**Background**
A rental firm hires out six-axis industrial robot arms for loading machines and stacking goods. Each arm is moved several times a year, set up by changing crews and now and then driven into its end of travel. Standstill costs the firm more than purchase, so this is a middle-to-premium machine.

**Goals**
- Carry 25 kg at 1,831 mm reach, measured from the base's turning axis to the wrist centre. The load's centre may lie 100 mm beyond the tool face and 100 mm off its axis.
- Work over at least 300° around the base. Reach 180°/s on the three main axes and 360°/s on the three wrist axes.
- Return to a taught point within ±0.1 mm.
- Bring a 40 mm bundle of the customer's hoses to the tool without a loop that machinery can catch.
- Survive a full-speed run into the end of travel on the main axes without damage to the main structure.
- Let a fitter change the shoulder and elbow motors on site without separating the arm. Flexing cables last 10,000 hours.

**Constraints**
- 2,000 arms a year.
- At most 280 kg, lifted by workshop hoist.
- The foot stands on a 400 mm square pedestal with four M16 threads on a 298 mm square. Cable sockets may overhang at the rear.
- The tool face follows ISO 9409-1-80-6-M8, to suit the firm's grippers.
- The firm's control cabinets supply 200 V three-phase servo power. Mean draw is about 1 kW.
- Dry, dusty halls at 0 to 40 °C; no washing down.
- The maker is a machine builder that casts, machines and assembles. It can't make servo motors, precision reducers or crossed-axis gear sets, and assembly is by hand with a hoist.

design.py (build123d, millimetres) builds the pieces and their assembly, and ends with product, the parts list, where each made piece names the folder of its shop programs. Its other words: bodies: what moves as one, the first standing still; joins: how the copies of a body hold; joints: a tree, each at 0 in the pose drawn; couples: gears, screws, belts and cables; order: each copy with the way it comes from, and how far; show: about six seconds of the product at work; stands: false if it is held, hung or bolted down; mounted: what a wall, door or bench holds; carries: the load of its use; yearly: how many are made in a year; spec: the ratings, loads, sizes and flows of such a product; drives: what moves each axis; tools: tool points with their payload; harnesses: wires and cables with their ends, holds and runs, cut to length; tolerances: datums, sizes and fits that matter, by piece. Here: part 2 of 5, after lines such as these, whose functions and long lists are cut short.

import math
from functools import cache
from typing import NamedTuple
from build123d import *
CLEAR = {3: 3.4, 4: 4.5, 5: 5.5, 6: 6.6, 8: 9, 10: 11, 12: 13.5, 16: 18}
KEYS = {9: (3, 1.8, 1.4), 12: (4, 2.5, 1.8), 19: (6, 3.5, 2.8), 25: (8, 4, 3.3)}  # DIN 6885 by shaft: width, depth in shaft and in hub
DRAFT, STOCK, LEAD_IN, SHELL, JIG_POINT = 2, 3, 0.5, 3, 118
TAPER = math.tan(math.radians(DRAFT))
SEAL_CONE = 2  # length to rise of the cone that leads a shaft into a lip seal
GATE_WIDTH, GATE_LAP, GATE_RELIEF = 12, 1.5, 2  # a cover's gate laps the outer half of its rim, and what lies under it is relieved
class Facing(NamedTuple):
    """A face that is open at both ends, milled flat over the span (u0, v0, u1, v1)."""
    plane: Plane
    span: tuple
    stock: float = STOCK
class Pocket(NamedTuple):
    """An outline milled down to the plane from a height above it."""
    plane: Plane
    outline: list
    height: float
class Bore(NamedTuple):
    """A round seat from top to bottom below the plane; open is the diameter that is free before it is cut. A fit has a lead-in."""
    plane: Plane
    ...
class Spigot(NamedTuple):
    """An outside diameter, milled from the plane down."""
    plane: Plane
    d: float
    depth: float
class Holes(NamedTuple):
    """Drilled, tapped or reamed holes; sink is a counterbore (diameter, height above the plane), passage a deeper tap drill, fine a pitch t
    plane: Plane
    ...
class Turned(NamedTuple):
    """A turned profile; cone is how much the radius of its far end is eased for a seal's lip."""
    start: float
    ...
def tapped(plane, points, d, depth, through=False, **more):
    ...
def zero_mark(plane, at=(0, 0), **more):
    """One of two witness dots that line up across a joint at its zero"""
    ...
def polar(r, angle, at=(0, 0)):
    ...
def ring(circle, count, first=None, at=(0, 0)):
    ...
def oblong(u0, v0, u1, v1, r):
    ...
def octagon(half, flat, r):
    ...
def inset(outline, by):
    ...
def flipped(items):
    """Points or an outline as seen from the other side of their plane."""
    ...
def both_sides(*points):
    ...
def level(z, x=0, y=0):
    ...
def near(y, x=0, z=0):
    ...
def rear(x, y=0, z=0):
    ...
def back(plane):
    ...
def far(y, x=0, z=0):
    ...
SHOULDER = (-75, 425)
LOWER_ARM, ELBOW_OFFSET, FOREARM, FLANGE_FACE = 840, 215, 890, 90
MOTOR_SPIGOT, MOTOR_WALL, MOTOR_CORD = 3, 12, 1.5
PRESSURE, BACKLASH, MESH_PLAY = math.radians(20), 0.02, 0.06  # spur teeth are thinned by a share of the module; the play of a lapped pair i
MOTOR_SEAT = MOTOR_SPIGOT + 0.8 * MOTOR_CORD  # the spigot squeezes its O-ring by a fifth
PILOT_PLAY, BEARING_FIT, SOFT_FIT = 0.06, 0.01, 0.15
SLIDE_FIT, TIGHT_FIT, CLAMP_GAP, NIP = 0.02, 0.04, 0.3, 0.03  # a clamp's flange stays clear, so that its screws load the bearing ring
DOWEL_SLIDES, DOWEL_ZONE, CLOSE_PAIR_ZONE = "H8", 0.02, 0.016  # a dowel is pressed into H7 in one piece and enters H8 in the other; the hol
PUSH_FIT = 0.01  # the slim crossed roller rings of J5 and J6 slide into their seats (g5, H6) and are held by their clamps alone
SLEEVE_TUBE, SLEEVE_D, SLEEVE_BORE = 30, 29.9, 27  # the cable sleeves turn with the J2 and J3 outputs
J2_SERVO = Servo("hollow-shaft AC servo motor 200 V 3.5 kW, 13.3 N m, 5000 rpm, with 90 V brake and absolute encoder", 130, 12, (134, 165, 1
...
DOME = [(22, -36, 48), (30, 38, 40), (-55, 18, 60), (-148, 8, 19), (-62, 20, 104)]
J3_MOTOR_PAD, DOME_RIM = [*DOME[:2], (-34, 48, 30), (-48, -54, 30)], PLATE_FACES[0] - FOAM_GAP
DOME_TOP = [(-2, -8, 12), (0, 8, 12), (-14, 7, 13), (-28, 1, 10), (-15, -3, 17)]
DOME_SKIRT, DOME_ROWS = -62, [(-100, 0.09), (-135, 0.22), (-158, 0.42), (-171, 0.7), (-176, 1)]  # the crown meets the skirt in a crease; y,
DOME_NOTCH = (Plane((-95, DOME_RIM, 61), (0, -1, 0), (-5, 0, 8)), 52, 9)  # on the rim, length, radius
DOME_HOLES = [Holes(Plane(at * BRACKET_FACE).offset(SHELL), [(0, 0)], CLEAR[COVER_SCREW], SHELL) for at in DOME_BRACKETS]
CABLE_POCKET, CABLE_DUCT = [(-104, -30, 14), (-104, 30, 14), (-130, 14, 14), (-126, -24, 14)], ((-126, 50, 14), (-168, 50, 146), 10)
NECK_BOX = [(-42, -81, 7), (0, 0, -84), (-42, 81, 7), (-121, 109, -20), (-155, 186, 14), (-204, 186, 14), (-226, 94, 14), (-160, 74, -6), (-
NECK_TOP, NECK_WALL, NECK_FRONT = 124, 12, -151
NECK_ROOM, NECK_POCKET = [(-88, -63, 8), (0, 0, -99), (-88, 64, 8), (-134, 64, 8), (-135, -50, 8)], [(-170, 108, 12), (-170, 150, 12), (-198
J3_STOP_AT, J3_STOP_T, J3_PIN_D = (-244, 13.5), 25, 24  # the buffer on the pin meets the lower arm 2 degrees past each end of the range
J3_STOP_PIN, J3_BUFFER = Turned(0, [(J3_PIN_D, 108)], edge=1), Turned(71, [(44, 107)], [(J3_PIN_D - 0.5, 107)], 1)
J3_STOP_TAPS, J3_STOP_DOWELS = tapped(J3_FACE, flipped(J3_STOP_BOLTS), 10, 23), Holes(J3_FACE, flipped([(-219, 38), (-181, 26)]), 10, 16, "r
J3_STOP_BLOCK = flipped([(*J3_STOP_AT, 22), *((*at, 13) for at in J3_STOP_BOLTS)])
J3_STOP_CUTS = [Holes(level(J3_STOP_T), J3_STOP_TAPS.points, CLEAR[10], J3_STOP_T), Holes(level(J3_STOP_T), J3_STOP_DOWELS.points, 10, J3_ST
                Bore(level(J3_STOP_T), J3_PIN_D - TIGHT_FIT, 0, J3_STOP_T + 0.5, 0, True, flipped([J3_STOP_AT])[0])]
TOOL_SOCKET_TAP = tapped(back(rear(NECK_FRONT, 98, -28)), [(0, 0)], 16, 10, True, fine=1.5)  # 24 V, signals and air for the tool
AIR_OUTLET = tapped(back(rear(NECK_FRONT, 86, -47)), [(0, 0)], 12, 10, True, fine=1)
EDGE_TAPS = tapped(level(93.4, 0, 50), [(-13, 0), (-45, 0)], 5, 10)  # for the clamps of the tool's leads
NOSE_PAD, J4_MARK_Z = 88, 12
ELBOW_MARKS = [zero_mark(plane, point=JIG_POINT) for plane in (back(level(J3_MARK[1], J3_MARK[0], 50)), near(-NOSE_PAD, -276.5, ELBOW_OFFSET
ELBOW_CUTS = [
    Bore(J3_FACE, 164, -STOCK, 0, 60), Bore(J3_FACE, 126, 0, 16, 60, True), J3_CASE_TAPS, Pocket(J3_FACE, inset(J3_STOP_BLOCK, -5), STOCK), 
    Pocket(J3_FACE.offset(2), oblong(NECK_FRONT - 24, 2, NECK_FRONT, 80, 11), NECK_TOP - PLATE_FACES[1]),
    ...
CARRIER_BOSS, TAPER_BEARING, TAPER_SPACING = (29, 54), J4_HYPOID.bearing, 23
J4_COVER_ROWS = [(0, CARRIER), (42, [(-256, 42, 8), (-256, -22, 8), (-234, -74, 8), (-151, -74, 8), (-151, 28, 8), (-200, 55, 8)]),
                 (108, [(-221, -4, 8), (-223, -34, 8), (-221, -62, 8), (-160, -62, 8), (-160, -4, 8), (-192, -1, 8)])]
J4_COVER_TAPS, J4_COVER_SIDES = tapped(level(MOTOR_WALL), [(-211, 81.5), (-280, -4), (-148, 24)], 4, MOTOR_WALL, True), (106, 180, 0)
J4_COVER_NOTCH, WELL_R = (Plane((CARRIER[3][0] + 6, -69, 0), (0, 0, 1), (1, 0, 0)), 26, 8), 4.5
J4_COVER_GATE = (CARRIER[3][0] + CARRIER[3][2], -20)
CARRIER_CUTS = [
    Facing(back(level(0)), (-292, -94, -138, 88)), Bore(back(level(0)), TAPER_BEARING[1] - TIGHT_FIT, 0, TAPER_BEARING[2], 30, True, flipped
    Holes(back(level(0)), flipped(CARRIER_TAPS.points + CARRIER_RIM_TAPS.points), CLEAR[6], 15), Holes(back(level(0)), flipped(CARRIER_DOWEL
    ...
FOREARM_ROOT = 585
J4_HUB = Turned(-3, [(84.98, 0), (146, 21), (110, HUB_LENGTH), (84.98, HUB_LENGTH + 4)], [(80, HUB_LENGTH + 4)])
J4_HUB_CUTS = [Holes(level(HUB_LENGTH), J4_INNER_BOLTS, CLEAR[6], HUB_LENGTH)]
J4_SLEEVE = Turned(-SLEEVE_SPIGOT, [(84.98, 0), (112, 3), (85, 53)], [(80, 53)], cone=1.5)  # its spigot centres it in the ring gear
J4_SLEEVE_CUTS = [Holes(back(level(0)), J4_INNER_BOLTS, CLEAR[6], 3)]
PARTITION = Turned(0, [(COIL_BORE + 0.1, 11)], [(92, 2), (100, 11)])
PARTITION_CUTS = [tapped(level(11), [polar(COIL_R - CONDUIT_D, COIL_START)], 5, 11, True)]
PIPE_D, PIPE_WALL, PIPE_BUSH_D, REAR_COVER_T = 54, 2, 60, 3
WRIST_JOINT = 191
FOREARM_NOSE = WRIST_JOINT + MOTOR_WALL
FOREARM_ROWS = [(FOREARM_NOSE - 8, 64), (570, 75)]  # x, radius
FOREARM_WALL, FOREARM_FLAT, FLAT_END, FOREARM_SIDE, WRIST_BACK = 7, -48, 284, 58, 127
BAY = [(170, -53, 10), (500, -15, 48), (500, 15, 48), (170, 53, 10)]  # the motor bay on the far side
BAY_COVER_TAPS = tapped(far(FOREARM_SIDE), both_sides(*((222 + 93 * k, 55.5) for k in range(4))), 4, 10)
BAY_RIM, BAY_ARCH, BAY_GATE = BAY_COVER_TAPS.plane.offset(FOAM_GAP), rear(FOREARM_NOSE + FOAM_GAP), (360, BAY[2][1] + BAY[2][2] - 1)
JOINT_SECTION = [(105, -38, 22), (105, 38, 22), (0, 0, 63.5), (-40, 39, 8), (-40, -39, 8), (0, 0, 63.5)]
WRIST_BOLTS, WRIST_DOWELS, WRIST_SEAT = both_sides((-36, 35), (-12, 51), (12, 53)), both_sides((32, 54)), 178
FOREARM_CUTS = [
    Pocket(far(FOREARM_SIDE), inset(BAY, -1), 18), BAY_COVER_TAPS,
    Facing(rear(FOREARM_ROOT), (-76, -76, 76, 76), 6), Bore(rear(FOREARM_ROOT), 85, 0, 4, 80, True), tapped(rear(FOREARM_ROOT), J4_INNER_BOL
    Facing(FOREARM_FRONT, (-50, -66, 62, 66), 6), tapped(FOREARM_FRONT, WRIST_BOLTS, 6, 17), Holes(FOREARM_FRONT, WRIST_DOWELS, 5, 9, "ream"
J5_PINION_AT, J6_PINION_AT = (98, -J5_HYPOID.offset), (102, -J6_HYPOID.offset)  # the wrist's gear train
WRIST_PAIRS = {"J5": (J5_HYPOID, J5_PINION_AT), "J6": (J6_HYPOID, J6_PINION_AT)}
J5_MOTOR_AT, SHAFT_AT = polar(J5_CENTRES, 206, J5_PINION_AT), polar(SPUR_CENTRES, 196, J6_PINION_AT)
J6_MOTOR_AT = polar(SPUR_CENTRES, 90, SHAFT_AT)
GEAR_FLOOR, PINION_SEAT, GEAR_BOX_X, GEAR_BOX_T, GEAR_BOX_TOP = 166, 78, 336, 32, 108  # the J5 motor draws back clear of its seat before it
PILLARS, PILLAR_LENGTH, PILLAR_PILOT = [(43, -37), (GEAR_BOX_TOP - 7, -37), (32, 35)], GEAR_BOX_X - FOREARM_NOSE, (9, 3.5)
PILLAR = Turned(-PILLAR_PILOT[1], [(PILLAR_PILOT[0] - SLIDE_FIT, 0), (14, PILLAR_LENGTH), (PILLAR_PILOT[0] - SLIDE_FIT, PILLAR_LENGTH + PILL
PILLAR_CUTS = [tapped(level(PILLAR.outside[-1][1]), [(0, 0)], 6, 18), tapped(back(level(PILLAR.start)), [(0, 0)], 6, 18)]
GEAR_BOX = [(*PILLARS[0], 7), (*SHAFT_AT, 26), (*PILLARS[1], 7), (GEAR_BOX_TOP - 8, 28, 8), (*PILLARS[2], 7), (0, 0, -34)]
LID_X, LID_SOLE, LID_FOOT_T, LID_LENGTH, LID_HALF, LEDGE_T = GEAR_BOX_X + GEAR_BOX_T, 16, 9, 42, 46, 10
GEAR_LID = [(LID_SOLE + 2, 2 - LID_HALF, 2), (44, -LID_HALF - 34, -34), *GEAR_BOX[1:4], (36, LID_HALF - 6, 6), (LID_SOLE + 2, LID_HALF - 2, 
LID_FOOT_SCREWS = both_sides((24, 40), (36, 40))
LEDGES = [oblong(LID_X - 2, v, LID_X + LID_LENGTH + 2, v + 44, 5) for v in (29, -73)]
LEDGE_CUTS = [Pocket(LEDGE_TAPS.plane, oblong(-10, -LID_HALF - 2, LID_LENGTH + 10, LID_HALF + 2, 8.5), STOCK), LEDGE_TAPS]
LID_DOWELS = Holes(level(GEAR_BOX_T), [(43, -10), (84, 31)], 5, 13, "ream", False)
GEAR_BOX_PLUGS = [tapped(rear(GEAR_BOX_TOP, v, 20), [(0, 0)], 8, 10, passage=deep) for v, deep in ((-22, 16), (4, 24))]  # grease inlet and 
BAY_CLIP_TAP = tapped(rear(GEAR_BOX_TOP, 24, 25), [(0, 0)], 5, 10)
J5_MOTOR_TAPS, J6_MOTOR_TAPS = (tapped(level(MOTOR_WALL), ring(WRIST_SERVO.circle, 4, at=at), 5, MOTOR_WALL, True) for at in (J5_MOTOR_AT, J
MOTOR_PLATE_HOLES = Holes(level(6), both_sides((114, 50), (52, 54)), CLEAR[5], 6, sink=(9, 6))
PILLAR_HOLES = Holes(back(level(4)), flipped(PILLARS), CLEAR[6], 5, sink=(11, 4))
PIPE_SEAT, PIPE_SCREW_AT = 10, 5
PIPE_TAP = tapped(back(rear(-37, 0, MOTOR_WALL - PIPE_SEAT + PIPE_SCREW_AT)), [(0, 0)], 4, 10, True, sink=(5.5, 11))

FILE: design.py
PIPE_HOLE = Holes(back(rear(-PIPE_D / 2, 0, PIPE_SCREW_AT)), [(0, 0)], CLEAR[4], PIPE_WALL)


def motor_seat(at):
    return [Bore(level(MOTOR_WALL, *at), WRIST_SERVO.pilot, 0, MOTOR_SEAT, 0, True), Bore(level(MOTOR_WALL, *at), 25, MOTOR_SEAT, MOTOR_WALL + 0.5)]


def pillar_seats(plane, points):
    return [Bore(plane, PILLAR_PILOT[0], 0, PILLAR_PILOT[1] + 0.5, 0, True, at) for at in points]


MOTOR_PLATE_CUTS = [
    *motor_seat(J5_MOTOR_AT), *pillar_seats(level(MOTOR_WALL), PILLARS), Bore(level(MOTOR_WALL), PIPE_D + 0.1, 0, PIPE_SEAT, 0, True), Bore(level(MOTOR_WALL), 50, PIPE_SEAT, 12.5),
    Bore(level(MOTOR_WALL, *SHAFT_AT), 24 - BEARING_FIT, 0, 7, 0, True), Bore(level(MOTOR_WALL, *SHAFT_AT), 21, 7, 12.5),
    J5_MOTOR_TAPS, MOTOR_PLATE_HOLES, Holes(level(MOTOR_WALL), WRIST_BOLTS, CLEAR[6], MOTOR_WALL), Holes(level(MOTOR_WALL), WRIST_DOWELS, 5, MOTOR_WALL, "ream"), PILLAR_HOLES, PIPE_TAP]
GEAR_BOX_CUTS = [
    Pocket(level(10), [(*SHAFT_AT, 22.5), (*J6_MOTOR_AT, 14)], GEAR_BOX_T - 10), Bore(level(10, *SHAFT_AT), 21, 0, 4), Holes(level(GEAR_BOX_T), PILLARS, CLEAR[6], GEAR_BOX_T),
    LID_DOWELS, Bore(back(level(0, *SHAFT_AT)), 24 + SLIDE_FIT, 0, 8, 0, True), *pillar_seats(back(level(0)), flipped(PILLARS)), *GEAR_BOX_PLUGS, BAY_CLIP_TAP]
GEAR_LID_CUTS = [
    Pocket(level(MOTOR_WALL), oblong(LID_SOLE + LID_FOOT_T, -62, GEAR_BOX_TOP + 8, 58, 11), LID_LENGTH - MOTOR_WALL), *motor_seat(J6_MOTOR_AT), J6_MOTOR_TAPS,
    Holes(level(MOTOR_WALL), PILLARS, CLEAR[6], MOTOR_WALL), Holes(level(MOTOR_WALL), LID_DOWELS.points, 5, MOTOR_WALL, "ream", grade=DOWEL_SLIDES),
    Holes(back(rear(LID_SOLE)), [(v, -u) for u, v in LID_FOOT_SCREWS], CLEAR[5], LID_FOOT_T)]
SHAFT_BEARINGS = (FOREARM_NOSE - 7, GEAR_BOX_X + 1)
SHAFT_GEARS = (SHAFT_BEARINGS[0] - 20, SHAFT_BEARINGS[1] + 6)
DRIVE_SHAFT = Turned(SHAFT_GEARS[0] - 4, [(12, SHAFT_BEARINGS[0] + 6), (15, SHAFT_BEARINGS[1]), (12, SHAFT_GEARS[1] + 24)])  # journals k5, drawn at their nominal size
SHAFT_KEYS = (SHAFT_GEARS[0] + 8, SHAFT_GEARS[1] + 10)
CIRCLIP_GROOVE, SHAFT_GROOVES, KEY_LENGTH = (11.5, 1.1), (SHAFT_GEARS[0] - 1.1, SHAFT_GEARS[1] + 20), 12  # DIN 471 12 x 1

# ---------------------------------------------------------------- wrist
WRIST_R, WRIST_FACE, RETAINER_SEAT, SWING_R, WRIST_PARTING = 72, 68, 66, 101, 80
NECK_FACE, NECK_BLEND = 52, 12  # a tool as wide as the flange swings past it
WRIST_OUTLINE = [(0, 0, WRIST_R + 1), (122, -234, -180), (200, -54, 10), (200, 54, 10), (122, 234, -180)]
J5_BEARING, CROSS_BEARING, J6_BEARING, J6_BEARING_AT = (110, 126, 8), (17, 40, 12), (70, 100, 13), 43
J5_RETAINER_TAPS, SIDE_COVER_TAPS = tapped(near(RETAINER_SEAT), ring(135, 10), 4, 11), tapped(far(WRIST_BACK), ring(99, 6), 4, 9)
KEEPER_TAPS, KEEPER_T, KEEPER_GRIP, SIDE_COVER_D = tapped(rear(GEAR_FLOOR), [(88, -38), (113, 3), (75, 41)], 5, 13), 8, 5, 110
KEEPER = [(*KEEPER_TAPS.points[0], 6.5), (*J6_PINION_AT, 18.5), (*J5_PINION_AT, 21), (*KEEPER_TAPS.points[2], 6.5), (56, 12, -22)]
KEEPER_CUTS = [*(Bore(level(KEEPER_T), 22, 0, KEEPER_T + 0.5, at=at) for at in (J5_PINION_AT, J6_PINION_AT)), Holes(level(KEEPER_GRIP), KEEPER_TAPS.points, CLEAR[5], KEEPER_GRIP, sink=(10, KEEPER_T - KEEPER_GRIP))]
GEAR_POCKET = [(*KEEPER_TAPS.points[0], 8), (*J6_PINION_AT, 20), (*J5_PINION_AT, 22.5), (*KEEPER_TAPS.points[2], 8), (*J5_MOTOR_AT, 14), (*SHAFT_AT, 18)]
WRIST_PLUGS = [tapped(far(WRIST_BACK - 2, x, 3), [(0, 0)], 8, deep, True, sink=(14, 3)) for x, deep in ((129, 8), (66, 11))]  # grease inlet and outlet
WRIST_CUTS = [
    Bore(far(WRIST_BACK), 124, -STOCK, 0, 88), SIDE_COVER_TAPS, *WRIST_PLUGS,
    Bore(near(RETAINER_SEAT), 156, -STOCK, 0, 112), Bore(near(WRIST_FACE), J5_BEARING[1] + PUSH_FIT, RETAINER_SEAT - WRIST_FACE, J5_BEARING[2], 112, True), Bore(near(WRIST_FACE), 121, 8, 16, 112), J5_RETAINER_TAPS,
    Pocket(near(-24), oblong(150, -72, WRIST_SEAT, 72, 7), 25), *(Pocket(near(19), oblong(140, v, WRIST_SEAT, v + 32, 6.5), 43) for v in (41, -73)),
    Facing(rear(WRIST_JOINT), (-52, -78, 130, 70), 8), Pocket(rear(GEAR_FLOOR), GEAR_POCKET, WRIST_JOINT - GEAR_FLOOR),
    *(Bore(rear(GEAR_FLOOR), pair.bearing[1] + SLIDE_FIT, -1, GEAR_FLOOR - PINION_SEAT, 31, True, at) for pair, at in WRIST_PAIRS.values()), Bore(rear(WRIST_JOINT), 50, 0, 48, 44), KEEPER_TAPS,
    tapped(rear(WRIST_JOINT), MOTOR_PLATE_HOLES.points, 5, 12), Holes(rear(WRIST_JOINT), WRIST_BOLTS, CLEAR[6], WRIST_JOINT - WRIST_SEAT), Holes(rear(WRIST_JOINT), WRIST_DOWELS, 5, 8, "ream", False, grade=DOWEL_SLIDES)]
J5_RETAINER = Turned(61, [(2 * WRIST_R + 1, RETAINER_SEAT - CLAMP_GAP), (J5_BEARING[1] - 0.2, WRIST_FACE)], [(123, 66), (121, WRIST_FACE)], 0.3)
J5_RETAINER_GRIP, J5_MARK_ANGLE = 2.7, 7
J5_RETAINER_CUTS = [Holes(back(level(RETAINER_SEAT - J5_RETAINER_GRIP)), J5_RETAINER_TAPS.points, CLEAR[4], 3, sink=(8, 3)), zero_mark(back(level(J5_RETAINER.start)), polar(66, J5_MARK_ANGLE))]
J5_RING_SEAT, J5_HUB_TOP, J5_PILOT, J5_HUB_BACK, J5_HUB_NOSE = 79.5, 82, 68, 61, 52
CROSS_SEAT, CROSS_SHOULDER = CROSS_BEARING[1] - BEARING_FIT, (J5_HUB_NOSE + CROSS_BEARING[2], J5_HUB_TOP - CROSS_BEARING[2])  # the cross shaft's bearings stand back to back on this shoulder
J5_RING_PILOT, J5_RING_WEB, J5_RING_SCREWS = 44, 86, ring(55, 12)  # the ring gear is screwed on by its soft web, well inside the teeth
J5_HUB = Turned(J5_HUB_NOSE, [(45, J5_HUB_BACK), (J5_PILOT - SLIDE_FIT, WRIST_FACE), (J5_BEARING[0] - PUSH_FIT, 76), (115, J5_RING_SEAT), (J5_RING_PILOT - SLIDE_FIT, J5_HUB_TOP)],
                [(CROSS_SEAT, CROSS_SHOULDER[0]), (34, CROSS_SHOULDER[1]), (CROSS_SEAT, J5_HUB_TOP)], 0.3)
CROSS_SPACER = Turned(CROSS_SHOULDER[0], [(22, CROSS_SHOULDER[1])], [(17.1, CROSS_SHOULDER[1])], 0.3)  # carries the nut's force past the balls; its length is matched to the hub's shoulder
DISC_D, DISC_FACE, SEAL_LAND, SEAL_RING_SEAT, PAD_FACE, PAD_HALF = 115, 51, 60.3, 108, 28.5, (30, 43)
J5_SEAL_RING = Turned(SEAL_LAND, [(DISC_D, WRIST_FACE + NIP)], [(SEAL_RING_SEAT - TIGHT_FIT, WRIST_FACE + NIP)], 0.8)  # ground to the bearing's width, so that it nips the inner ring
TILT_SCREWS = [polar(49, 14 * k) for k in range(-7, 8)]
J5_RING_HOLES = Holes(back(level(J5_HUB_BACK)), J5_RING_SCREWS, CLEAR[5], J5_RING_SEAT - J5_HUB_BACK)
J5_HUB_CUTS = [J5_RING_HOLES, tapped(back(level(WRIST_FACE)), TILT_SCREWS, 5, J5_RING_SEAT - WRIST_FACE, True)]
TOOL = back(rear(0))
BARREL, BARREL_END = [(39, 9), (42, 12), (50, 18), (56, 34), (60, 42), (60, 64)], 58  # radius, distance from the wrist centre
J6_CAP_TAPS = tapped(TOOL.offset(BARREL_END), ring(111, 8), 4, 9)
TILT_HOLES = Holes(near(DISC_FACE), TILT_SCREWS, CLEAR[5], 0, through=False, sink=(10, 4))
HAND_PLUG = tapped(near(-54, -33), [(0, 0)], 6, 8, True, sink=(12, 6))  # grease outlet of the bevel pair
PINION_CORE, WHEEL_CORE = 60, 87
BEVEL_ROOMS = [  # both bevel gears run in bored rooms, each cut in the set-up of its seat
    *(Bore(far(WRIST_FACE), *step) for step in ((65, 8, 29, 52), (60, 29, 32.5, 46), (55, 32.5, 35))),
    *(Bore(TOOL.offset(BARREL_END), *step) for step in ((92, BARREL_END - J6_BEARING_AT, 34.5, 76), (84, 34.5, 38, 52)))]
TILT_CUTS = [
    Facing(far(WRIST_FACE), (-60, -60, 60, 60), 6), Spigot(far(WRIST_FACE), SEAL_RING_SEAT, WRIST_FACE - SEAL_LAND), Bore(far(WRIST_FACE), J5_PILOT, 0, 8, PINION_CORE, True), Holes(far(WRIST_FACE), TILT_SCREWS, CLEAR[5], 20),
    Facing(TOOL.offset(BARREL_END), (-62, -62, 62, 62), 6), Bore(TOOL.offset(BARREL_END), J6_BEARING[1] + PUSH_FIT, 0, BARREL_END - J6_BEARING_AT, WHEEL_CORE, True), *BEVEL_ROOMS, Bore(TOOL.offset(BARREL_END), 63, 38, 44, 52, True),
    Bore(TOOL.offset(BARREL_END), 58, 44, 50, 52), J6_CAP_TAPS, TILT_HOLES, HAND_PLUG, zero_mark(near(DISC_FACE - 3), polar(56.5, J5_MARK_ANGLE))]
J6_CAP = Turned(56, [(J6_BEARING[1] - 0.08, BARREL_END + CLAMP_GAP), (120, 63), (102, 71)], [(92, 61), (86, 64), (92, 71)])
J6_CAP_CUTS = [Holes(level(63), J6_CAP_TAPS.points, CLEAR[4], 5), zero_mark(level(63), (0, 55.5))]
FLANGE = Turned(J6_BEARING_AT + 1 + CLAMP_GAP, [(J6_BEARING[0] - PUSH_FIT, 56), (80, 72), (100, FLANGE_FACE)], [(54, 47), (50, FLANGE_FACE)])  # ISO 9409-1-80-6-M8
FLANGE_HOLES = Holes(level(76), ring(61, 6, 0), CLEAR[4], 33, sink=(8, 14))
FLANGE_CUTS = [FLANGE_HOLES, tapped(level(FLANGE_FACE), ring(80, 6), 8, 12), Holes(level(FLANGE_FACE), [(40, 0)], 8, 9, "ream", False), zero_mark(far(50, 0, 76))]


# ================================================================ sketches and features
def belt(outline):
    """For each circle of an outline: where the belt meets it, the middle of its arc, and where the belt leaves it."""
    normals = [math.degrees(math.atan2(b[1] - a[1], b[0] - a[0]) - math.acos((a[2] - b[2]) / math.dist(a[:2], b[:2]))) for a, b in zip(outline, outline[1:] + outline[:1])]
    arcs = []
    for k, circle in enumerate(outline):
        sweep_angle = (normals[k] - normals[k - 1]) % 360 - 360 * (circle[2] < 0)
        arcs.append([polar(circle[2], normals[k - 1] + share * sweep_angle, circle) for share in (0, 0.5, 1)])
    return arcs


def sketch(plane, outline):
    with BuildSketch(plane) as drawn:
        if len(outline) == 1:
            with Locations(outline[0][:2]):
                Circle(outline[0][2])
        else:
            arcs = belt(outline)
            with BuildLine():
                for arc, following in zip(arcs, arcs[1:] + arcs[:1]):
                    ThreePointArc(*arc)
                    Line(arc[2], following[0])
            make_face()
    return drawn.sketch.face()


def polygon(plane, points):
    return plane * Face(Wire.make_polygon(points))


def section(plane, outline):
    """An outline for a loft: its edges keep the order of its circles, so that like arcs join."""
    if len(outline) == 1:
        return sketch(plane, outline)
    arcs = belt(outline)
    return plane * Face(Wire([edge for arc, following in zip(arcs, arcs[1:] + arcs[:1]) for edge in (Edge.make_three_point_arc(*arc), Edge.make_line(arc[2], following[0]))], sequenced=True))


def lofted(*rows, ruled=True):
    with BuildPart() as body:
        loft([section(*row) for row in rows], ruled=ruled)
    return body.part


def boss(plane, outline, height, edge=0, taper=TAPER):
    """An outline raised from its plane with draft, and rounded at the top."""
    with BuildPart() as body:
        loft([section(plane, outline), section(plane.offset(height), inset(outline, abs(height) * taper))], ruled=True)
        if edge:
            fillet(body.faces().sort_by(Axis(plane.origin, plane.z_dir * height))[-1].edges(), edge)
    return body.part


def blended(body, addition, radius):
    """Two bodies joined by a casting's fillet."""
    with BuildPart() as joined:
        add([body, addition])
        fillet(new_edges(body, addition, combined=joined.part), radius)
    return joined.part


def roof(plane, low, high, ridge=0, reach=200, taper=TAPER):
    """A slab from low to high along the plane's x that thins with draft to both sides of the parting line y = ridge."""
    lean = reach * taper
    with BuildPart() as slab:
        extrude(polygon(plane, [(low, ridge), (low + lean, ridge - reach), (high - lean, ridge - reach), (high, ridge), (high - lean, ridge + reach), (low + lean, ridge + reach)]), 600, both=True)
    return slab.part


def spun(plane, points):
    """Points (radius, height) revolved about the plane's normal."""
    with BuildPart() as body:
        revolve(polygon(Plane(plane.origin, plane.x_dir, -plane.y_dir), points), Axis(plane.origin, plane.z_dir))
    return body.part


def flank(start, steps, edge, side):
    """The (radius, height) points of an outside (side 1) or a bore (side -1), with every standing corner chamfered."""
    points, low = [], start
    for k, (d, high) in enumerate(steps):
        r = d / 2
        points += [(r - side * edge, low), (r, low + edge)] if edge and (k == 0 or side * (d - steps[k - 1][0]) > 2 * edge) else [(r, low)]
        points += [(r, high - edge), (r - side * edge, high)] if edge and (k == len(steps) - 1 or side * (d - steps[k + 1][0]) > 2 * edge) else [(r, high)]
        low = high
    return points


def outer_flank(shape):
    points, (d, end) = flank(shape.start, shape.outside, shape.edge, 1), shape.outside[-1]
    return [*points[:-2], (d / 2, end - SEAL_CONE * shape.cone), (d / 2 - shape.cone, end)] if shape.cone else points


def profile(shape):
    bore = flank(shape.start, shape.inside, shape.edge, -1) if shape.inside else [(0, shape.start), (0, shape.outside[-1][1])]
    return outer_flank(shape) + bore[::-1]


def half_section(shape):
    return polygon(Plane.XZ, profile(shape))


def rod(plane, start, *steps):
    return spun(plane, profile(Turned(start, list(steps), edge=0)))


def moved(plane, at):
    return Plane(plane.from_local_coords(at), plane.x_dir, plane.z_dir)


def prism(plane, outline, height):
    return Solid.extrude(section(plane, outline), plane.z_dir * height)

def machined(cuts):
    """What facings, pockets, bores and holes take away."""
    solids = []
    for cut in cuts:
        if isinstance(cut, Facing):
            solids.append(prism(cut.plane, oblong(*cut.span, 1), cut.stock + 1))
        elif isinstance(cut, Pocket):
            solids.append(prism(cut.plane, cut.outline, cut.height + 1))
        elif isinstance(cut, Spigot):
            solids.append(spun(cut.plane, profile(Turned(-cut.depth, [(cut.d + 24, 1)], [(cut.d, 1)], 0))))
        elif isinstance(cut, Bore):
            r, lead = cut.d / 2, LEAD_IN * cut.fit
            mouth = [(r, -cut.top - lead), (r + 2 * lead, lead - cut.top), (0, lead - cut.top)] if lead else [(r, 0.5 - cut.top), (0, 0.5 - cut.top)]
            solids.append(spun(moved(cut.plane, cut.at), [(0, -cut.bottom), (r, -cut.bottom), *mouth]))
        else:
            r, core = cut.d / 2, cut.drill / 2
            points = [(0, -cut.drill_depth - core / math.tan(math.radians(cut.point / 2))), (core, -cut.drill_depth)]
            points += [(core, -cut.cut_depth), (r, -cut.cut_depth)] if r > core else []
            wide, high = cut.sink or (cut.d, 0.5)
            points += [(r, 0), (wide / 2, 0)] if wide > cut.d else []
            hole = spun(Plane.XY, [*points, (wide / 2, high + 0.5), (0, high + 0.5)])
            solids += [moved(cut.plane, at) * hole for at in cut.points]
    return [solid for shape in solids for solid in shape.solids()]


def notch(plane, length, r, reach=14):
    """A cable notch that runs from a cover's rim along the plane's x, with draft."""
    return prism(plane.offset(-reach), [(-10, 0, r + 1.5), (length, 0, r)], 2 * reach)


def scallops(plane, points, ways, height, grow=0):
    """Recesses in which a cover's screws sit, open toward the angles in ways; grown by the wall, their backs."""
    low, r = -2 if grow else SHELL, WELL_R + grow
    return [boss(plane.offset(low), [(*at, r), (*polar(10, angle, at), r)], height - low, taper=-TAPER / 2) for at, angle in zip(points, ways)]


def core_pins(plane, points):
    return [rod(moved(plane, at), 0, (CLEAR[4], SHELL)) for at in points]


def flat_piece(outline, thickness, holes, windows=()):
    with BuildPart() as piece:
        with BuildSketch():
            add(sketch(Plane.XY, outline))
            for window in windows:
                add(sketch(Plane.XY, window), mode=Mode.SUBTRACT)
            for d, points in holes:
                with Locations(*points):
                    Circle(d / 2, mode=Mode.SUBTRACT)
        extrude(amount=thickness)
    return piece.part


def turned_piece(shape, cuts=()):
    with BuildPart() as piece:
        revolve(half_section(shape), Axis.Z)
        if cuts:
            add(machined(cuts), mode=Mode.SUBTRACT)
    return piece.part


def milled_piece(outline, thickness, cuts):
    with BuildPart() as piece:
        extrude(sketch(Plane.XY, outline), thickness, dir=(0, 0, 1))
        add(machined(cuts), mode=Mode.SUBTRACT)
    return piece.part


def drilled_piece(blank, holes):
    with BuildPart() as piece:
        add(blank)
        add(machined(holes), mode=Mode.SUBTRACT)
    return piece.part


def cast_piece(skin, cores, cuts):
    with BuildPart() as piece:
        add(skin)
        for core in cores:
            add(core, mode=Mode.SUBTRACT)
        for stock in machined(cut for cut in cuts if isinstance(cut, (Facing, Pocket))):
            add(stock, mode=Mode.SUBTRACT)
        for kinds in ((Bore, Spigot), Holes):
            add(machined(cut for cut in cuts if isinstance(cut, kinds)), mode=Mode.SUBTRACT)
    return piece.part


def tube(d, wall, length):
    with BuildPart() as piece:
        with BuildSketch():
            Circle(d / 2)
            Circle(d / 2 - wall, mode=Mode.SUBTRACT)
        extrude(amount=length)
    return piece.part


def spur_gear(gear):
    """Involute teeth of 20 degrees, one of them and the keyway on +x."""
    m, pressure = gear.module, math.radians(20)
    pitch_r = m * gear.teeth / 2
    base_r, root_r, tip_r = pitch_r * math.cos(pressure), pitch_r - 1.25 * m, pitch_r + m

    def half_tooth(r):
        roll = math.acos(min(base_r / r, 1))
        return math.degrees((math.pi / 2 - BACKLASH) * m / (2 * pitch_r) + math.tan(pressure) - pressure - math.tan(roll) + roll)

    radii = (root_r, max(base_r, root_r), pitch_r, tip_r)
    teeth = [[[polar(r, 360 * k / gear.teeth + side * half_tooth(r)) for r in radii] for side in (-1, 1)] for k in range(gear.teeth)]
    rim = []
    for (rising, falling), (following, _) in zip(teeth, teeth[1:] + teeth[:1]):
        roots = [[Edge.make_line(*points)] if base_r > root_r else [] for points in (rising[:2], falling[1::-1])]
        rim += [*roots[0], Edge.make_three_point_arc(*rising[1:]), Edge.make_line(rising[3], falling[3]), Edge.make_three_point_arc(*falling[:0:-1]), *roots[1], Edge.make_line(falling[0], following[0])]
    with BuildPart() as wheel:
        extrude(level(gear.face[0]) * Face(Wire(rim)), gear.face[1] - gear.face[0], dir=(0, 0, 1))
        if len(gear.blank.outside) > 1:
            revolve(half_section(Turned(0, [(min(d, 2 * root_r - 1), to) for d, to in gear.blank.outside], edge=gear.blank.edge)), Axis.Z)
        if gear.blank.inside:
            bore, length = gear.blank.inside[0]
            add(spun(Plane.XY, [(0, 0), *flank(0, gear.blank.inside, gear.blank.edge, -1), (0, length)]), mode=Mode.SUBTRACT)
        if gear.keyed:
            Box(bore / 2 + KEYS[bore][2], KEYS[bore][0], length, align=(Align.MIN, Align.CENTER, Align.MIN), mode=Mode.SUBTRACT)
    return wheel.part


def key_plane(shaft, z):
    return Plane((shaft / 2 - KEYS[shaft][1], 0, z), (0, 0, 1), (1, 0, 0))


def key(shaft, z, length=KEY_LENGTH):
    """A DIN 6885 A key, or its seat, on the +x side of a shaft along z."""
    with BuildPart() as piece:
        with BuildSketch(key_plane(shaft, z)):
            SlotOverall(length, KEYS[shaft][0])
        extrude(amount=math.floor(sum(KEYS[shaft][1:])))
    return piece.part


# ================================================================ base
def skirt(wall=0, low=SOLE_T, high=BASE_SHOULDER):
    def row(z):
        share = (z - SOLE_T) / (BASE_SHOULDER - SOLE_T)
        return level(z), inset(octagon(*(a + (b - a) * share for a, b in zip(SKIRT_LOW, SKIRT_HIGH)), 16 + wall), wall)
    return lofted(row(low), row(high))


@cache
def base_skin():
    with BuildPart() as skin:
        add(blended(boss(level(-STOCK), oblong(-SOLE, -SOLE, SOLE, SOLE, 30), SOLE_T + STOCK, 3), skirt(low=SOLE_T - 4), 1.5))
        for x, y in FLOOR_HOLES.points:
            add(boss(level(-STOCK), [(x, y, (FOOT - FOOT_HOLES) / 2), (0.75 * x, 0.75 * y, 34)], FOOT_T + 2 * STOCK, 3))
        add(boss(level(BASE_SHOULDER - 2), [(0, 0, DRUM_R + 2)], BASE_TOP + STOCK - BASE_SHOULDER + 2))
        add(boss(level(-STOCK), oblong(20, -TUNNEL_HALF - 2, FOOT / 2 + 5, TUNNEL_HALF + 2, 8), BASE_SHOULDER + STOCK + 2, 3, 0.6 * TAPER))
        for at in both_sides((146, TUNNEL_HALF - 2)):
            add(boss(level(SOLE_T - 4), [(*at, 16)], FOOT_T + STOCK - SOLE_T + 3, 3))
        add(boss(level(FRONT_LUG_Z[0]), FRONT_LUG, FRONT_LUG_Z[1] - FRONT_LUG_Z[0], 6))
        add(boss(level(BASE_SHOULDER), J1_LUG, J1_LUG_TOP - BASE_SHOULDER, 3))
        add(boss(level(BASE_SHOULDER), J1_BUTTRESS, J1_BUTTRESS_TOP - BASE_SHOULDER, 4))
    return skin.part


@cache
def base_cores():
    with BuildPart() as core:
        add(skirt(BASE_WALL, -STOCK - 2, DECK[0] - STOCK))
        fillet(core.faces().sort_by(Axis.Z)[-1].edges(), 4)
        add(prism(rear(100), TUNNEL, 110))
        add(boss(level(DECK[0], CLIP_POST[0], CLIP_POST[1] + 8), [(0, 0, 26)], CLIP_POST[2] - STOCK - DECK[0]), mode=Mode.SUBTRACT)
        add(rod(Plane.XY, DECK[0] - 10, (54, DECK[1] + STOCK), (DRUM_BORE - 2 * STOCK, BASE_TOP + STOCK + 2)))
    return [core.part]


def make_base():
    return cast_piece(base_skin(), base_cores(), [*BASE_CUTS, DECK_DRAINS, BASE_MARK, BASE_PLUG])


def make_j1_cable_tube():
    return turned_piece(J1_TUBE, J1_TUBE_CUTS)


@cache
def connector_box_skin():
    return blended(boss(level(-STOCK), BOX_FLANGE, BOX_FLANGE_T + STOCK), boss(level(0), BOX_BODY, BOX_DEPTH + 2, 6), 1.6)


@cache
def connector_box_room():
    with BuildPart() as room:
        add(boss(level(-STOCK), oblong(-89, 15, 89, 138, 9), BOX_DEPTH - BOX_WALL - 1 + STOCK, 3))
        for at in BOARD_HOLES:
            add(boss(level(BOX_DEPTH, *BOARD_AT[:2]), [(*at, 4.2)], BOARD_AT[2] - BOX_DEPTH), mode=Mode.SUBTRACT)
    return room.part


def make_connector_box():
    return cast_piece(connector_box_skin(), [connector_box_room()], BOX_CUTS)


# ================================================================ turret
@cache
def turret_skin():
    front, tail = UPRIGHT_FOOT
    low, high = UPRIGHT[0] - UPRIGHT_STOCK, UPRIGHT[1] + UPRIGHT_STOCK
    with BuildPart() as skin:
        extrude(sketch(near(high), [(front + 8, 240, 10), (tail, 240, 10), (*SHOULDER, UPRIGHT_R)]), high - low, dir=(0, -1, 0))
        add(roof(rear(0), low, high, TURRET_PARTING, 300, 0.6 * TAPER), mode=Mode.INTERSECT)
        split(bisect_by=level(TURRET_PARTING))
        chin = [polygon(level(z), [(x0, y0), (x1, y0), (x1, y1), (x0, y1)]) for z, x0, x1, y0, y1 in ((222, -104, 70, 30, 78), (TURRET_PARTING, *(f(v.X for v in skin.faces().sort_by(Axis.Z)[0].vertices()) for f in (min, max)), low, high))]
        loft(chin, ruled=True)
        add(lofted(*((level(z), [(0, y, r)]) for z, y, r in TURRET_DISC)))
        for lobe in (REAR_LOBE, *SIDE_LOBES):
            add(lofted((level(249), inset(lobe, 4)), (level(254), inset(lobe, 1)), (level(TURRET_PARTING), lobe), (level(TURRET_FLOOR + STOCK), inset(lobe, 0.5))))
        add(boss(level(TURRET_PARTING), [(*J1_PIN_AT, 27)], J1_PIN_FACE.origin.Z - TURRET_PARTING, 3))
        add(boss(level(256), REAR_LUG, -32, 4))
        add(boss(level(500, *EYES[0][:2]), [(0, 0, 15)], EYES[0][2] + STOCK - 500))
        add([boss(level(TURRET_FLOOR + STOCK), [(*at, 10)], -9) for at in flipped(CLAMP_HOLES.points)], mode=Mode.SUBTRACT)
    return skin.part


@cache
def turret_cores():
    """The J1 gear chamber, the seat of the J2 reducer, and the pockets in the upright."""
    return [rod(Plane.XY, 190, (168, TURRET_FOOT + 37), (94, TURRET_FOOT + 48), (66, TURRET_FLOOR + 8)), rod(far(0, *SHOULDER), 0, (84, UPRIGHT[1] - 45), (176, 135)),
            *(prism(near(130), pocket, 130 - UPRIGHT_WEB) for pocket in UPRIGHT_POCKETS)]


def make_turret():
    return cast_piece(turret_skin(), turret_cores(), [*TURRET_CUTS, *TURRET_MARKS])


@cache
def hood_body(wall=0):
    """The turret cover as a closed cup: a drafted band under a spherical crown."""
    deep, rim = HOOD_CROWN[1] - 5, HOOD_RIM + bool(wall)
    with BuildPart() as body:
        add(lofted((near(rim), inset(HOOD, wall + (UPRIGHT[0] - rim) * TAPER)), (near(deep), inset([*HOOD[:-1], HOOD_BROW], wall + (UPRIGHT[0] - deep) * TAPER))))
        with Locations(Pos(HOOD_CROWN) * Pos(0, HOOD_CROWN_R, 0)):
            Sphere(HOOD_CROWN_R - wall, mode=Mode.INTERSECT)
        fillet(body.faces().filter_by(GeomType.SPHERE)[0].edges(), 8 - wall)
    return body.part


def hood_opening():
    return lofted(*((near(y), inset(HOOD_OPENING, (HOOD_EDGE - y) * math.tan(math.radians(SHUT_OFF)))) for y in (HOOD_RIM + 2, HOOD_CROWN[1] - 5)))


def turret_cover_shot():
    with BuildPart() as shot:
        add(hood_body())
        add(hood_body(SHELL), mode=Mode.SUBTRACT)
        add(hood_opening(), mode=Mode.SUBTRACT)
    return shot.part


def make_turret_cover():
    return drilled_piece(turret_cover_shot(), HOOD_HOLES)


def bracket(foot, width):
    """An angle whose upright leans with the cover's draft; its heel is the origin."""
    with BuildPart() as angle:
        with BuildSketch(Plane.XZ) as side:
            heel = BRACKET_T * math.tan(math.radians(45 + DRAFT / 2))
            tip = polar(BRACKET_H, 90 + DRAFT)
            Polygon((-foot, 0), (0, 0), tip, polar(BRACKET_T, 180 + DRAFT, tip), (-heel, BRACKET_T), (-foot, BRACKET_T), align=None)
            fillet(side.vertices().sort_by_distance((-heel, BRACKET_T, 0))[0], BRACKET_T)
            fillet(side.vertices().sort_by_distance((0, 0, 0))[0], 2 * BRACKET_T)
        extrude(amount=width / 2, both=True)
        with Locations((FOOT_END - foot, 0, 0)):
            Hole(CLEAR[5] / 2)
        with Locations(BRACKET_FACE):
            Hole(COVER_SCREW / 2, 2 * BRACKET_T)
    return angle.part


def make_cover_bracket():
    return bracket(BRACKET_FOOT, BRACKET_W)


def make_cover_stay():
    return bracket(STAY_FOOT, STAY_W)


def make_centre_gear():
    return drilled_piece(spur_gear(CENTRE_GEAR), CENTRE_GEAR_CUTS)


def make_j1_pinion():
    return spur_gear(J1_PINION)


def make_turret_stop_pin():
    return turned_piece(STOP_PIN)


def sleeve_length(unit, motor, faces):
    """From the shoulder in the reducer's output to the end of the motor's rotor."""
    return unit.carrier.inside[-2][1] + faces[1] - faces[0] + motor.lengths[1] + 7


J2_SLEEVE_LENGTH, J3_SLEEVE_LENGTH = sleeve_length(J2_REDUCER, J2_SERVO, UPRIGHT), sleeve_length(J3_REDUCER, J3_SERVO, PLATE_FACES)


def sleeve_outside(length):
    """Both ends are eased, for the seat and for the motor's bore."""
    r = SLEEVE_D / 2
    return [(r - 0.4, 0), (r, 2), (r, length - 2), (r - 0.4, length)]


def cable_sleeve(length):
    return spun(Plane.XY, [*sleeve_outside(length), (SLEEVE_BORE / 2, length), (SLEEVE_BORE / 2, 0)])


def make_j2_cable_sleeve():
    return cable_sleeve(J2_SLEEVE_LENGTH)


def make_j3_cable_sleeve():
    return cable_sleeve(J3_SLEEVE_LENGTH)


# ================================================================ lower arm
def pillow(outline, face, parting, top, thinning, edges, along=Axis.X):
    """A body along y with draft from its parting, its far face tilted about the given axis, and both rims rounded."""
    rows = [(near(y), inset(outline, abs(y - parting) * TAPER)) for y in sorted({face, parting, top + 15})]
    tilted = Plane(Location((0, top, 0), along.direction, -thinning) * Location(far(0)))
    with BuildPart() as body:
        add(lofted(*rows))
        split(bisect_by=tilted, keep=Keep.BOTTOM)
        for end, radius in zip((0, -1), edges):
            if radius:
                fillet(body.faces().sort_by(Axis.Y)[end].edges(), radius)
    return body.part


def arm_body(wall=0, face=0):
    return pillow(inset(ARM_OUTLINE, wall), ARM_FACE + face, ARM_PARTING, ARM_BACK - wall, -ARM_THINNING, [max(r - wall, 6) for r in ARM_EDGES])


@cache
def lower_arm_skin():
    body = arm_body()
    for at, r, face, _ in ARM_HUBS:
        body = blended(body, boss(near(ARM_FACE + 2), [(*at, r)], ARM_FACE + 2 - face + STOCK), 4)
    for at, bore, face, _ in ARM_PORTS:
        body = blended(body, boss(near(face - 30), [(*at, bore / 2 + CAP_LAP + 2)], -30 - STOCK), 4)
    with BuildPart() as skin:
        add(body)
        for pad in ARM_PADS:
            a, b = (Vector(x, ARM_FACE + 1, z) for x, z in pad)
            add(boss(Plane((a + b) / 2, b - a, (0, -1, 0)), oblong(-41, -PAD_R, 41, PAD_R, 6), PAD_H + 1, 1))
        add(boss(near(ARM_FACE + 1), [(0, BUFFER_R, BUFFER_D / 2 + 2.5)], 2 + STOCK))
    return skin.part


@cache
def lower_arm_cores():
    with BuildPart() as core:
        add(arm_body(ARM_FLANK, ARM_WALL))
        inner = [([(*at, unit.carrier_bolts[0] / 2 + 15)], ARM_FLOOR + STOCK) for at, _, _, unit in ARM_HUBS]
        inner += [([(0, BUFFER_R, 37)], ARM_FACE + 46), *(([(*at, 21)], ARM_FLOOR + 10 + STOCK) for at in CLIP_BOSSES), *(([(*at, 10) for at in pad], ARM_FACE + 18) for pad in ARM_PADS)]
        inner += [([(0, at[1] + side * reach, 10) for reach in (unit.grease_r, r)], ARM_FLOOR + 2) for (at, _, _, unit), (side, r) in zip(ARM_HUBS, ARM_ENDS)]
        for outline, top in inner:
            add(boss(near(ARM_FACE), outline, ARM_FACE - top), mode=Mode.SUBTRACT)
        for at, bore, face, _ in ARM_PORTS:
            add(rod(far(face, *at), -PORT_RIM, (bore + 2 * CAP_LAP, 0)), mode=Mode.SUBTRACT)
            add(rod(far(face, *at), -30, (bore, 25)))
        for at, _, face, _ in ARM_HUBS:
            add(rod(near(face, *at), -40, (54, 20)))
        add(rod(near(ARM_FACE, *CORE_PLUG_AT), -20, (40, 20)))
    return [core.part]


def make_lower_arm():
    return cast_piece(lower_arm_skin(), lower_arm_cores(), [*ARM_CUTS, *ARM_PLUGS])


# ================================================================ elbow
@cache
def elbow_skin():
    with BuildPart() as skin:
        add(lofted(*((rear(x, 0, ELBOW_OFFSET), outline) for x, outline in ((DRUM_FRONT - 7, DRUM_NOSE), (DRUM_KNEE, DRUM_AS_CAST), (DRUM_REAR + 7, DRUM_AS_CAST)))))
        add(roof(Plane.XY, DRUM_FRONT - 5, DRUM_REAR + 6), mode=Mode.INTERSECT)
        add(lofted((CARRIER_FACE.offset(STOCK), CARRIER), (near(0), CARRIER_ROOT), (near(PLATE_CAST[0] + 4), CARRIER_WEB)))
        add(boss(near(PLATE_CAST[0]), PLATE, PLATE_CAST[0] - PLATE_CAST[1], 4))
        add(boss(near(PLATE_CAST[1] - 6), NECK_BOX, PLATE_CAST[1] - 6 - NECK_TOP, 4))
        add(boss(near(NECK_TOP), NECK_POCKET, 36, 5), mode=Mode.SUBTRACT)
        add(boss(near(PLATE_CAST[0] + 1), inset(DOME, -1.5), 3))
        add(boss(near(PLATE_CAST[0] + 1), J3_MOTOR_PAD, 3 + STOCK))
        add(boss(near(PLATE_CAST[0]), oblong(-72, -100, -14, -80, 6), -24, 3))  # J3 zero-mark pad
        add(boss(near(-60), oblong(-281, ELBOW_OFFSET - 4, -250, ELBOW_OFFSET + 34, 5), NOSE_PAD - 60, 1.5))  # J4 zero-mark pad
        add(boss(near(PLATE_CAST[0]), oblong(-84, 82, -56, 98, 4), -24, 2))  # clamp pad
        add(boss(far(PLATE_CAST[1] - 1), [(0, 0, 77)], 3 + STOCK))
        add(boss(far(PLATE_CAST[1] - 1), [(*at, 13) for at in J3_STOP_TAPS.points], 3 + STOCK))
    return skin.part


@cache
def elbow_cores():
    start, end, r = CABLE_DUCT
    with BuildPart() as core:
        add(rod(rear(0, 0, ELBOW_OFFSET), DRUM_FRONT - 30, (120, J4_BEARING_X - 4), (134, J4_BEARING_X + 3), (159, J4_BEARING_X + 19), (GEAR_BORE, COIL_FLOOR + 3), (COIL_BORE - 6, DRUM_REAR + 30)))
        add(rod(Plane(start, z_dir=Vector(end) - Vector(start)), 0, (2 * r, math.dist(start, end))))
        add(boss(near(12), inset(CABLE_POCKET, -2), -64, 4))
        add(boss(near(PLATE_CAST[1] - 2), NECK_ROOM, PLATE_CAST[1] - 2 + NECK_WALL - NECK_TOP, 4))
    return [core.part, rod(far(0), 12, (60, PLATE_FACES[1] - 13), (120, 92)), prism(PEDESTAL_DRAINS.plane, PEDESTAL_POCKET, 110)]


def make_elbow_housing():
    return cast_piece(elbow_skin(), elbow_cores(), [*ELBOW_CUTS, PEDESTAL_DRAINS, EDGE_TAPS, TOOL_SOCKET_TAP, AIR_OUTLET, *ELBOW_MARKS])

@cache
def dome_body(wall=0):
    rim = DOME_RIM + bool(wall)
    shoulder = inset(DOME, wall + (PLATE_FACES[0] - DOME_SKIRT) * TAPER)
    rows = [(near(y + wall * share ** 0.5), [tuple(a + (b - a) * share for a, b in zip(low, top)) for low, top in zip(shoulder, DOME_TOP)]) for y, share in DOME_ROWS]
    with BuildPart() as body:
        add(lofted((near(DOME_SKIRT), shoulder), *rows, ruled=False))
        add(lofted((near(rim), inset(DOME, wall + (PLATE_FACES[0] - rim) * TAPER)), (near(DOME_SKIRT), shoulder)))
    return body.part


def elbow_dome_shot():
    with BuildPart() as shot:
        add(dome_body())
        add(dome_body(SHELL), mode=Mode.SUBTRACT)
        add(notch(*DOME_NOTCH), mode=Mode.SUBTRACT)
    return shot.part


def make_elbow_dome():
    return drilled_piece(elbow_dome_shot(), DOME_HOLES)


@cache
def j4_carrier_skin():
    with BuildPart() as skin:
        add(blended(boss(level(-STOCK), CARRIER, MOTOR_WALL + STOCK), boss(level(MOTOR_WALL - 1), [(*J4_PINION_AT, CARRIER_BOSS[0])], CARRIER_BOSS[1] + STOCK - MOTOR_WALL + 1), 2))
        add(boss(level(MOTOR_WALL - 1, *J4_MOTOR_AT), oblong(-30, -30, 30, 30, 5), 3))
        add(boss(level(MOTOR_WALL + 1, *J4_COVER_GATE), [(*at, GATE_RELIEF) for at in both_sides((0, GATE_WIDTH / 2))], -2), mode=Mode.SUBTRACT)
    return skin.part


def j4_carrier_room():
    return boss(level(-STOCK), [(*J4_PINION_AT, 18)], CARRIER_BOSS[1] + 2 * STOCK)


def make_j4_carrier():
    return cast_piece(j4_carrier_skin(), [j4_carrier_room()], CARRIER_CUTS)


@cache
def j4_cover_body(wall=0):
    heights = [-bool(wall), J4_COVER_ROWS[1][0], J4_COVER_ROWS[2][0] - wall]
    with BuildPart() as body:
        add(lofted(*((level(z), inset(outline, wall)) for z, (_, outline) in zip(heights, J4_COVER_ROWS))))
        fillet(body.faces().sort_by(Axis.Z)[-1].edges(), 5 - wall)
        add(scallops(Plane.XY, J4_COVER_TAPS.points, J4_COVER_SIDES, 100, wall and 2.5), mode=Mode.SUBTRACT)
    return body.part


def make_j4_motor_cover():
    with BuildPart() as cover:
        add(j4_cover_body())
        add(j4_cover_body(SHELL), mode=Mode.SUBTRACT)
        add([notch(*J4_COVER_NOTCH, 6), *core_pins(Plane.XY, J4_COVER_TAPS.points)], mode=Mode.SUBTRACT)
    return cover.part


def make_j4_wheel():
    return spur_gear(J4_WHEEL)


def make_wrist_pinion():
    return spur_gear(WRIST_PINION)


def make_j4_hub():
    return turned_piece(J4_HUB, J4_HUB_CUTS)


def make_j4_sleeve():
    return turned_piece(J4_SLEEVE, J4_SLEEVE_CUTS)


def make_j4_partition():
    return turned_piece(PARTITION, PARTITION_CUTS)


def make_j3_stop_block():
    return milled_piece(J3_STOP_BLOCK, J3_STOP_T, J3_STOP_CUTS)


def make_j3_stop_pin():
    return turned_piece(J3_STOP_PIN)


# ================================================================ forearm
def forearm_body(wall, start, end):
    """The tapering tube, with the flat on its near side next to the wrist."""
    with BuildPart() as body:
        with BuildSketch():
            with BuildLine():
                line = Line(*((x, r - wall) for x, r in FOREARM_ROWS))
                root = (FOREARM_ROOT + 8, FOREARM_ROWS[-1][1] - wall - 6)
                TangentArc(line @ 1, root, tangent=line % 1)
                Polyline(root, (root[0], 0), (FOREARM_ROWS[0][0], 0), line @ 0)
            make_face()
        revolve(axis=Axis.X)
        add(boss(near(0), inset(BAY, 13 * bool(wall)), -FOREARM_SIDE - STOCK) if not wall else prism(near(0), inset(BAY, 13), -FOREARM_SIDE - 25))
        flat = [(0, FOREARM_FLAT + wall), (0, -90), (FLAT_END + wall + 22, -90), (FLAT_END + wall, FOREARM_FLAT + wall)]
        extrude(polygon(Plane.XY, flat), 80, both=True, mode=Mode.SUBTRACT)
        add(roof(Plane.XY, start, end), mode=Mode.INTERSECT)
    return body.part


@cache
def forearm_skin():
    with BuildPart() as skin:
        add(forearm_body(0, FOREARM_NOSE - 5, FOREARM_ROOT + 5))
        add(boss(near(-62), [(546, 0, 16), (578, -12, 4), (578, 12, 4)], 15, 1.5))  # zero-mark pad
        add(lofted(*((near(y), inset(oblong(332, -72, 394, -50, 5), abs(y) * TAPER)) for y in (-18, 0, 18))))  # equipment pad
    return skin.part


@cache
def forearm_cores():
    with BuildPart() as core:
        add(forearm_body(FOREARM_WALL, FOREARM_NOSE + 12, FOREARM_ROOT - 23))
        add(rod(rear(0), FOREARM_NOSE - 25, (76, 300), (80, FOREARM_ROOT + 30)))
        add(prism(rear(FOREARM_NOSE - 25), oblong(22, -46, FOREARM_SIDE + 22, 46, 6), 60))
        add([prism(near(LID_SOLE + STOCK), ledge, LEDGE_T + STOCK) for ledge in LEDGES], mode=Mode.SUBTRACT)
    return [core.part]


def make_forearm():
    return cast_piece(forearm_skin(), forearm_cores(), [*FOREARM_CUTS, *LEDGE_CUTS])


@cache
def forearm_cover_body(wall=0):
    rim = FOREARM_SIDE + FOAM_GAP - bool(wall)
    with BuildPart() as body:
        add(pillow(inset([(150, -23, 40), *BAY[1:3], (150, 23, 40)], 1 + wall), rim, rim, WRIST_BACK + 3.5 - wall, 1, (0, 22 - wall), Axis.Z))
        split(bisect_by=BAY_ARCH.offset(-bool(wall)))
        add(scallops(BAY_RIM, BAY_COVER_TAPS.points, [math.copysign(90, v) for _, v in BAY_COVER_TAPS.points], 75, wall and 2.5), mode=Mode.SUBTRACT)
        if wall:  # the backs of the screw recesses blend into the wall
            fillet([edge for edge in body.edges(Select.NEW) if edge.center().Y > rim + 1], wall / 2)
    return body.part


def make_forearm_cover():
    with BuildPart() as cover:
        add(forearm_cover_body())
        add(forearm_cover_body(SHELL), mode=Mode.SUBTRACT)
        add(core_pins(BAY_RIM, BAY_COVER_TAPS.points), mode=Mode.SUBTRACT)
    return cover.part


PIPE_START = FOREARM_NOSE - PIPE_SEAT
PIPE_LENGTH = FOREARM + DRUM_REAR + GASKET_T + 6 - PIPE_START
PIPE = Turned(0, [(PIPE_D, PIPE_LENGTH)], [(PIPE_D - 2 * PIPE_WALL, PIPE_LENGTH)])


def make_forearm_pipe():
    return turned_piece(PIPE, [PIPE_HOLE])


def make_motor_plate():
    return milled_piece(JOINT_SECTION, MOTOR_WALL, MOTOR_PLATE_CUTS)


def make_j6_gear_box():
    return milled_piece(GEAR_BOX, GEAR_BOX_T, GEAR_BOX_CUTS)


def make_j6_gear_lid():
    return milled_piece(GEAR_LID, LID_LENGTH, GEAR_LID_CUTS)


def make_pillar():
    return turned_piece(PILLAR, PILLAR_CUTS)


def circlip_groove(z):
    return spun(level(z), [(CIRCLIP_GROOVE[0] / 2, 0), (7, 0), (7, CIRCLIP_GROOVE[1]), (CIRCLIP_GROOVE[0] / 2, CIRCLIP_GROOVE[1])])


def make_j6_drive_shaft():
    with BuildPart() as shaft:
        revolve(half_section(DRIVE_SHAFT), Axis.Z)
        add([circlip_groove(z) for z in SHAFT_GROOVES], mode=Mode.SUBTRACT)
        add([key(12, z) for z in SHAFT_KEYS], mode=Mode.SUBTRACT)
    return shaft.part


def make_wrist_wheel():
    return spur_gear(WRIST_WHEEL)


def make_j5_wheel():
    return spur_gear(J5_WHEEL)


def make_transfer_gear():
    return spur_gear(TRANSFER_GEAR)


# ================================================================ wrist
@cache
def wrist_skin():
    with BuildPart() as skin:
        outline = [*WRIST_OUTLINE[:2], (215, -45, 22), (215, 45, 22), WRIST_OUTLINE[4]]
        add(pillow(outline, FOREARM_FLAT, WRIST_PARTING, WRIST_BACK - 0.5, 0, (0, 16)))
        extrude(polygon(Plane.XY, [(-100, NECK_FACE), (-100, -60), (174, -60), (172, -24), (145, NECK_FACE)]), 90, both=True, mode=Mode.SUBTRACT)  # the way of the tool's hose
        neck = skin.faces().filter_by(Axis.Y).sort_by_distance((60, NECK_FACE, 0))[0]
        fillet(neck.edges().sort_by(Axis.X)[:-1], NECK_BLEND)
        add(boss(near(0), [(0, 0, SWING_R + 2)], STOCK - RETAINER_SEAT, 4), mode=Mode.SUBTRACT)  # room for the tilting housing
        add(prism(rear(-100), [(0, 0, 64), (150, 0, 130)], 400), mode=Mode.INTERSECT)
        add(roof(Plane.XY, -120, WRIST_JOINT + 6, WRIST_PARTING), mode=Mode.INTERSECT)
        add(boss(far(WRIST_BACK - 3), [(0, 0, SIDE_COVER_D / 2)], 3 + STOCK))
    return skin.part


@cache
def wrist_cores():
    with BuildPart() as core:
        add(rod(far(0), 45, (112, 82), (124, 111), (88, WRIST_BACK + 22)))
        for at in (J5_PINION_AT, J6_PINION_AT):
            add(rod(rear(0, *at), 54, (31, WRIST_JOINT + 25)))
        add(prism(rear(20), oblong(80, -38, WRIST_BACK - 13, 40, 8), 50))
        add(prism(rear(110), oblong(NECK_FACE + 8, -43, WRIST_BACK - 10, 44, 12), 38))
        add(prism(rear(50), oblong(72, -14, 81, 8, 4), 65))
        add(prism(rear(160), oblong(32, -42, 47, 42, 6), 56))
        add(prism(rear(GEAR_FLOOR + STOCK), inset(GEAR_POCKET, STOCK), 47))
        add(rod(rear(0), 135, (44, WRIST_JOINT + 25)))
    return [core.part]


def make_wrist_housing():
    return cast_piece(wrist_skin(), wrist_cores(), WRIST_CUTS)


@cache
def tilting_skin():
    with BuildPart() as skin:
        add(rod(far(0), DISC_FACE - 5, (DISC_D + 4, WRIST_FACE + 6)))
        add(roof(rear(0), DISC_FACE - 3, WRIST_FACE + 5, reach=100), mode=Mode.INTERSECT)
        add(spun(TOOL, [(0, BARREL[0][1]), *BARREL, (0, BARREL[-1][1])]) & roof(near(0), -BARREL_END - 5, -10))
        pad = lofted(*((near(y), [(0, 0, r), (-26, r - 4, 4), (-26, 4 - r, 4)]) for y, r in zip((PAD_FACE - 1, DISC_FACE + 1), PAD_HALF)))
        add(pad & roof(rear(0), PAD_FACE - 0.5, 100, reach=100))
    return skin.part


@cache
def tilting_cores():
    with BuildPart() as core:
        add(spun(TOOL, [(0, -8), (26, -8), (26, 22.5), (38, 22.5), (WHEEL_CORE / 2, 27), (WHEEL_CORE / 2, 85), (0, 85)]))
        add(spun(far(0), [(0, 35.5), (24.5, 35.5), (PINION_CORE / 2, 43), (PINION_CORE / 2, 95), (0, 95)]))
    return [core.part]


def make_tilting_housing():
    return cast_piece(tilting_skin(), tilting_cores(), TILT_CUTS)


def make_bearing_keeper():
    return milled_piece(KEEPER, KEEPER_T, KEEPER_CUTS)


def make_j5_retainer():
    return turned_piece(J5_RETAINER, J5_RETAINER_CUTS)


def make_j5_hub():
    return turned_piece(J5_HUB, J5_HUB_CUTS)


def make_j5_seal_ring():
    return turned_piece(J5_SEAL_RING)


def make_cross_spacer():
    return turned_piece(CROSS_SPACER)


def make_j6_cap():
    return turned_piece(J6_CAP, J6_CAP_CUTS)


def make_tool_flange():
    return turned_piece(FLANGE, FLANGE_CUTS)


# ================================================================ plates and gaskets: outline, thickness, holes, windows
def cap(port, taps, gasket=False):
    bore = port[1]
    return [(0, 0, bore / 2 + CAP_LAP)], GASKET_T if gasket else CAP_T, [(CLEAR[4], taps.points)], [[(0, 0, bore / 2)]] * gasket


def grommet(_, length, r):
    """Fills a cover's notch round the lead; it is slit to the hole when it is fitted."""
    return [(1, -r - 0.4, 1), (length, 0, r + SOFT_FIT), (1, r + 0.4, 1)], GROMMET_T, [(MOTOR_LEAD, [(length, 0)])], []
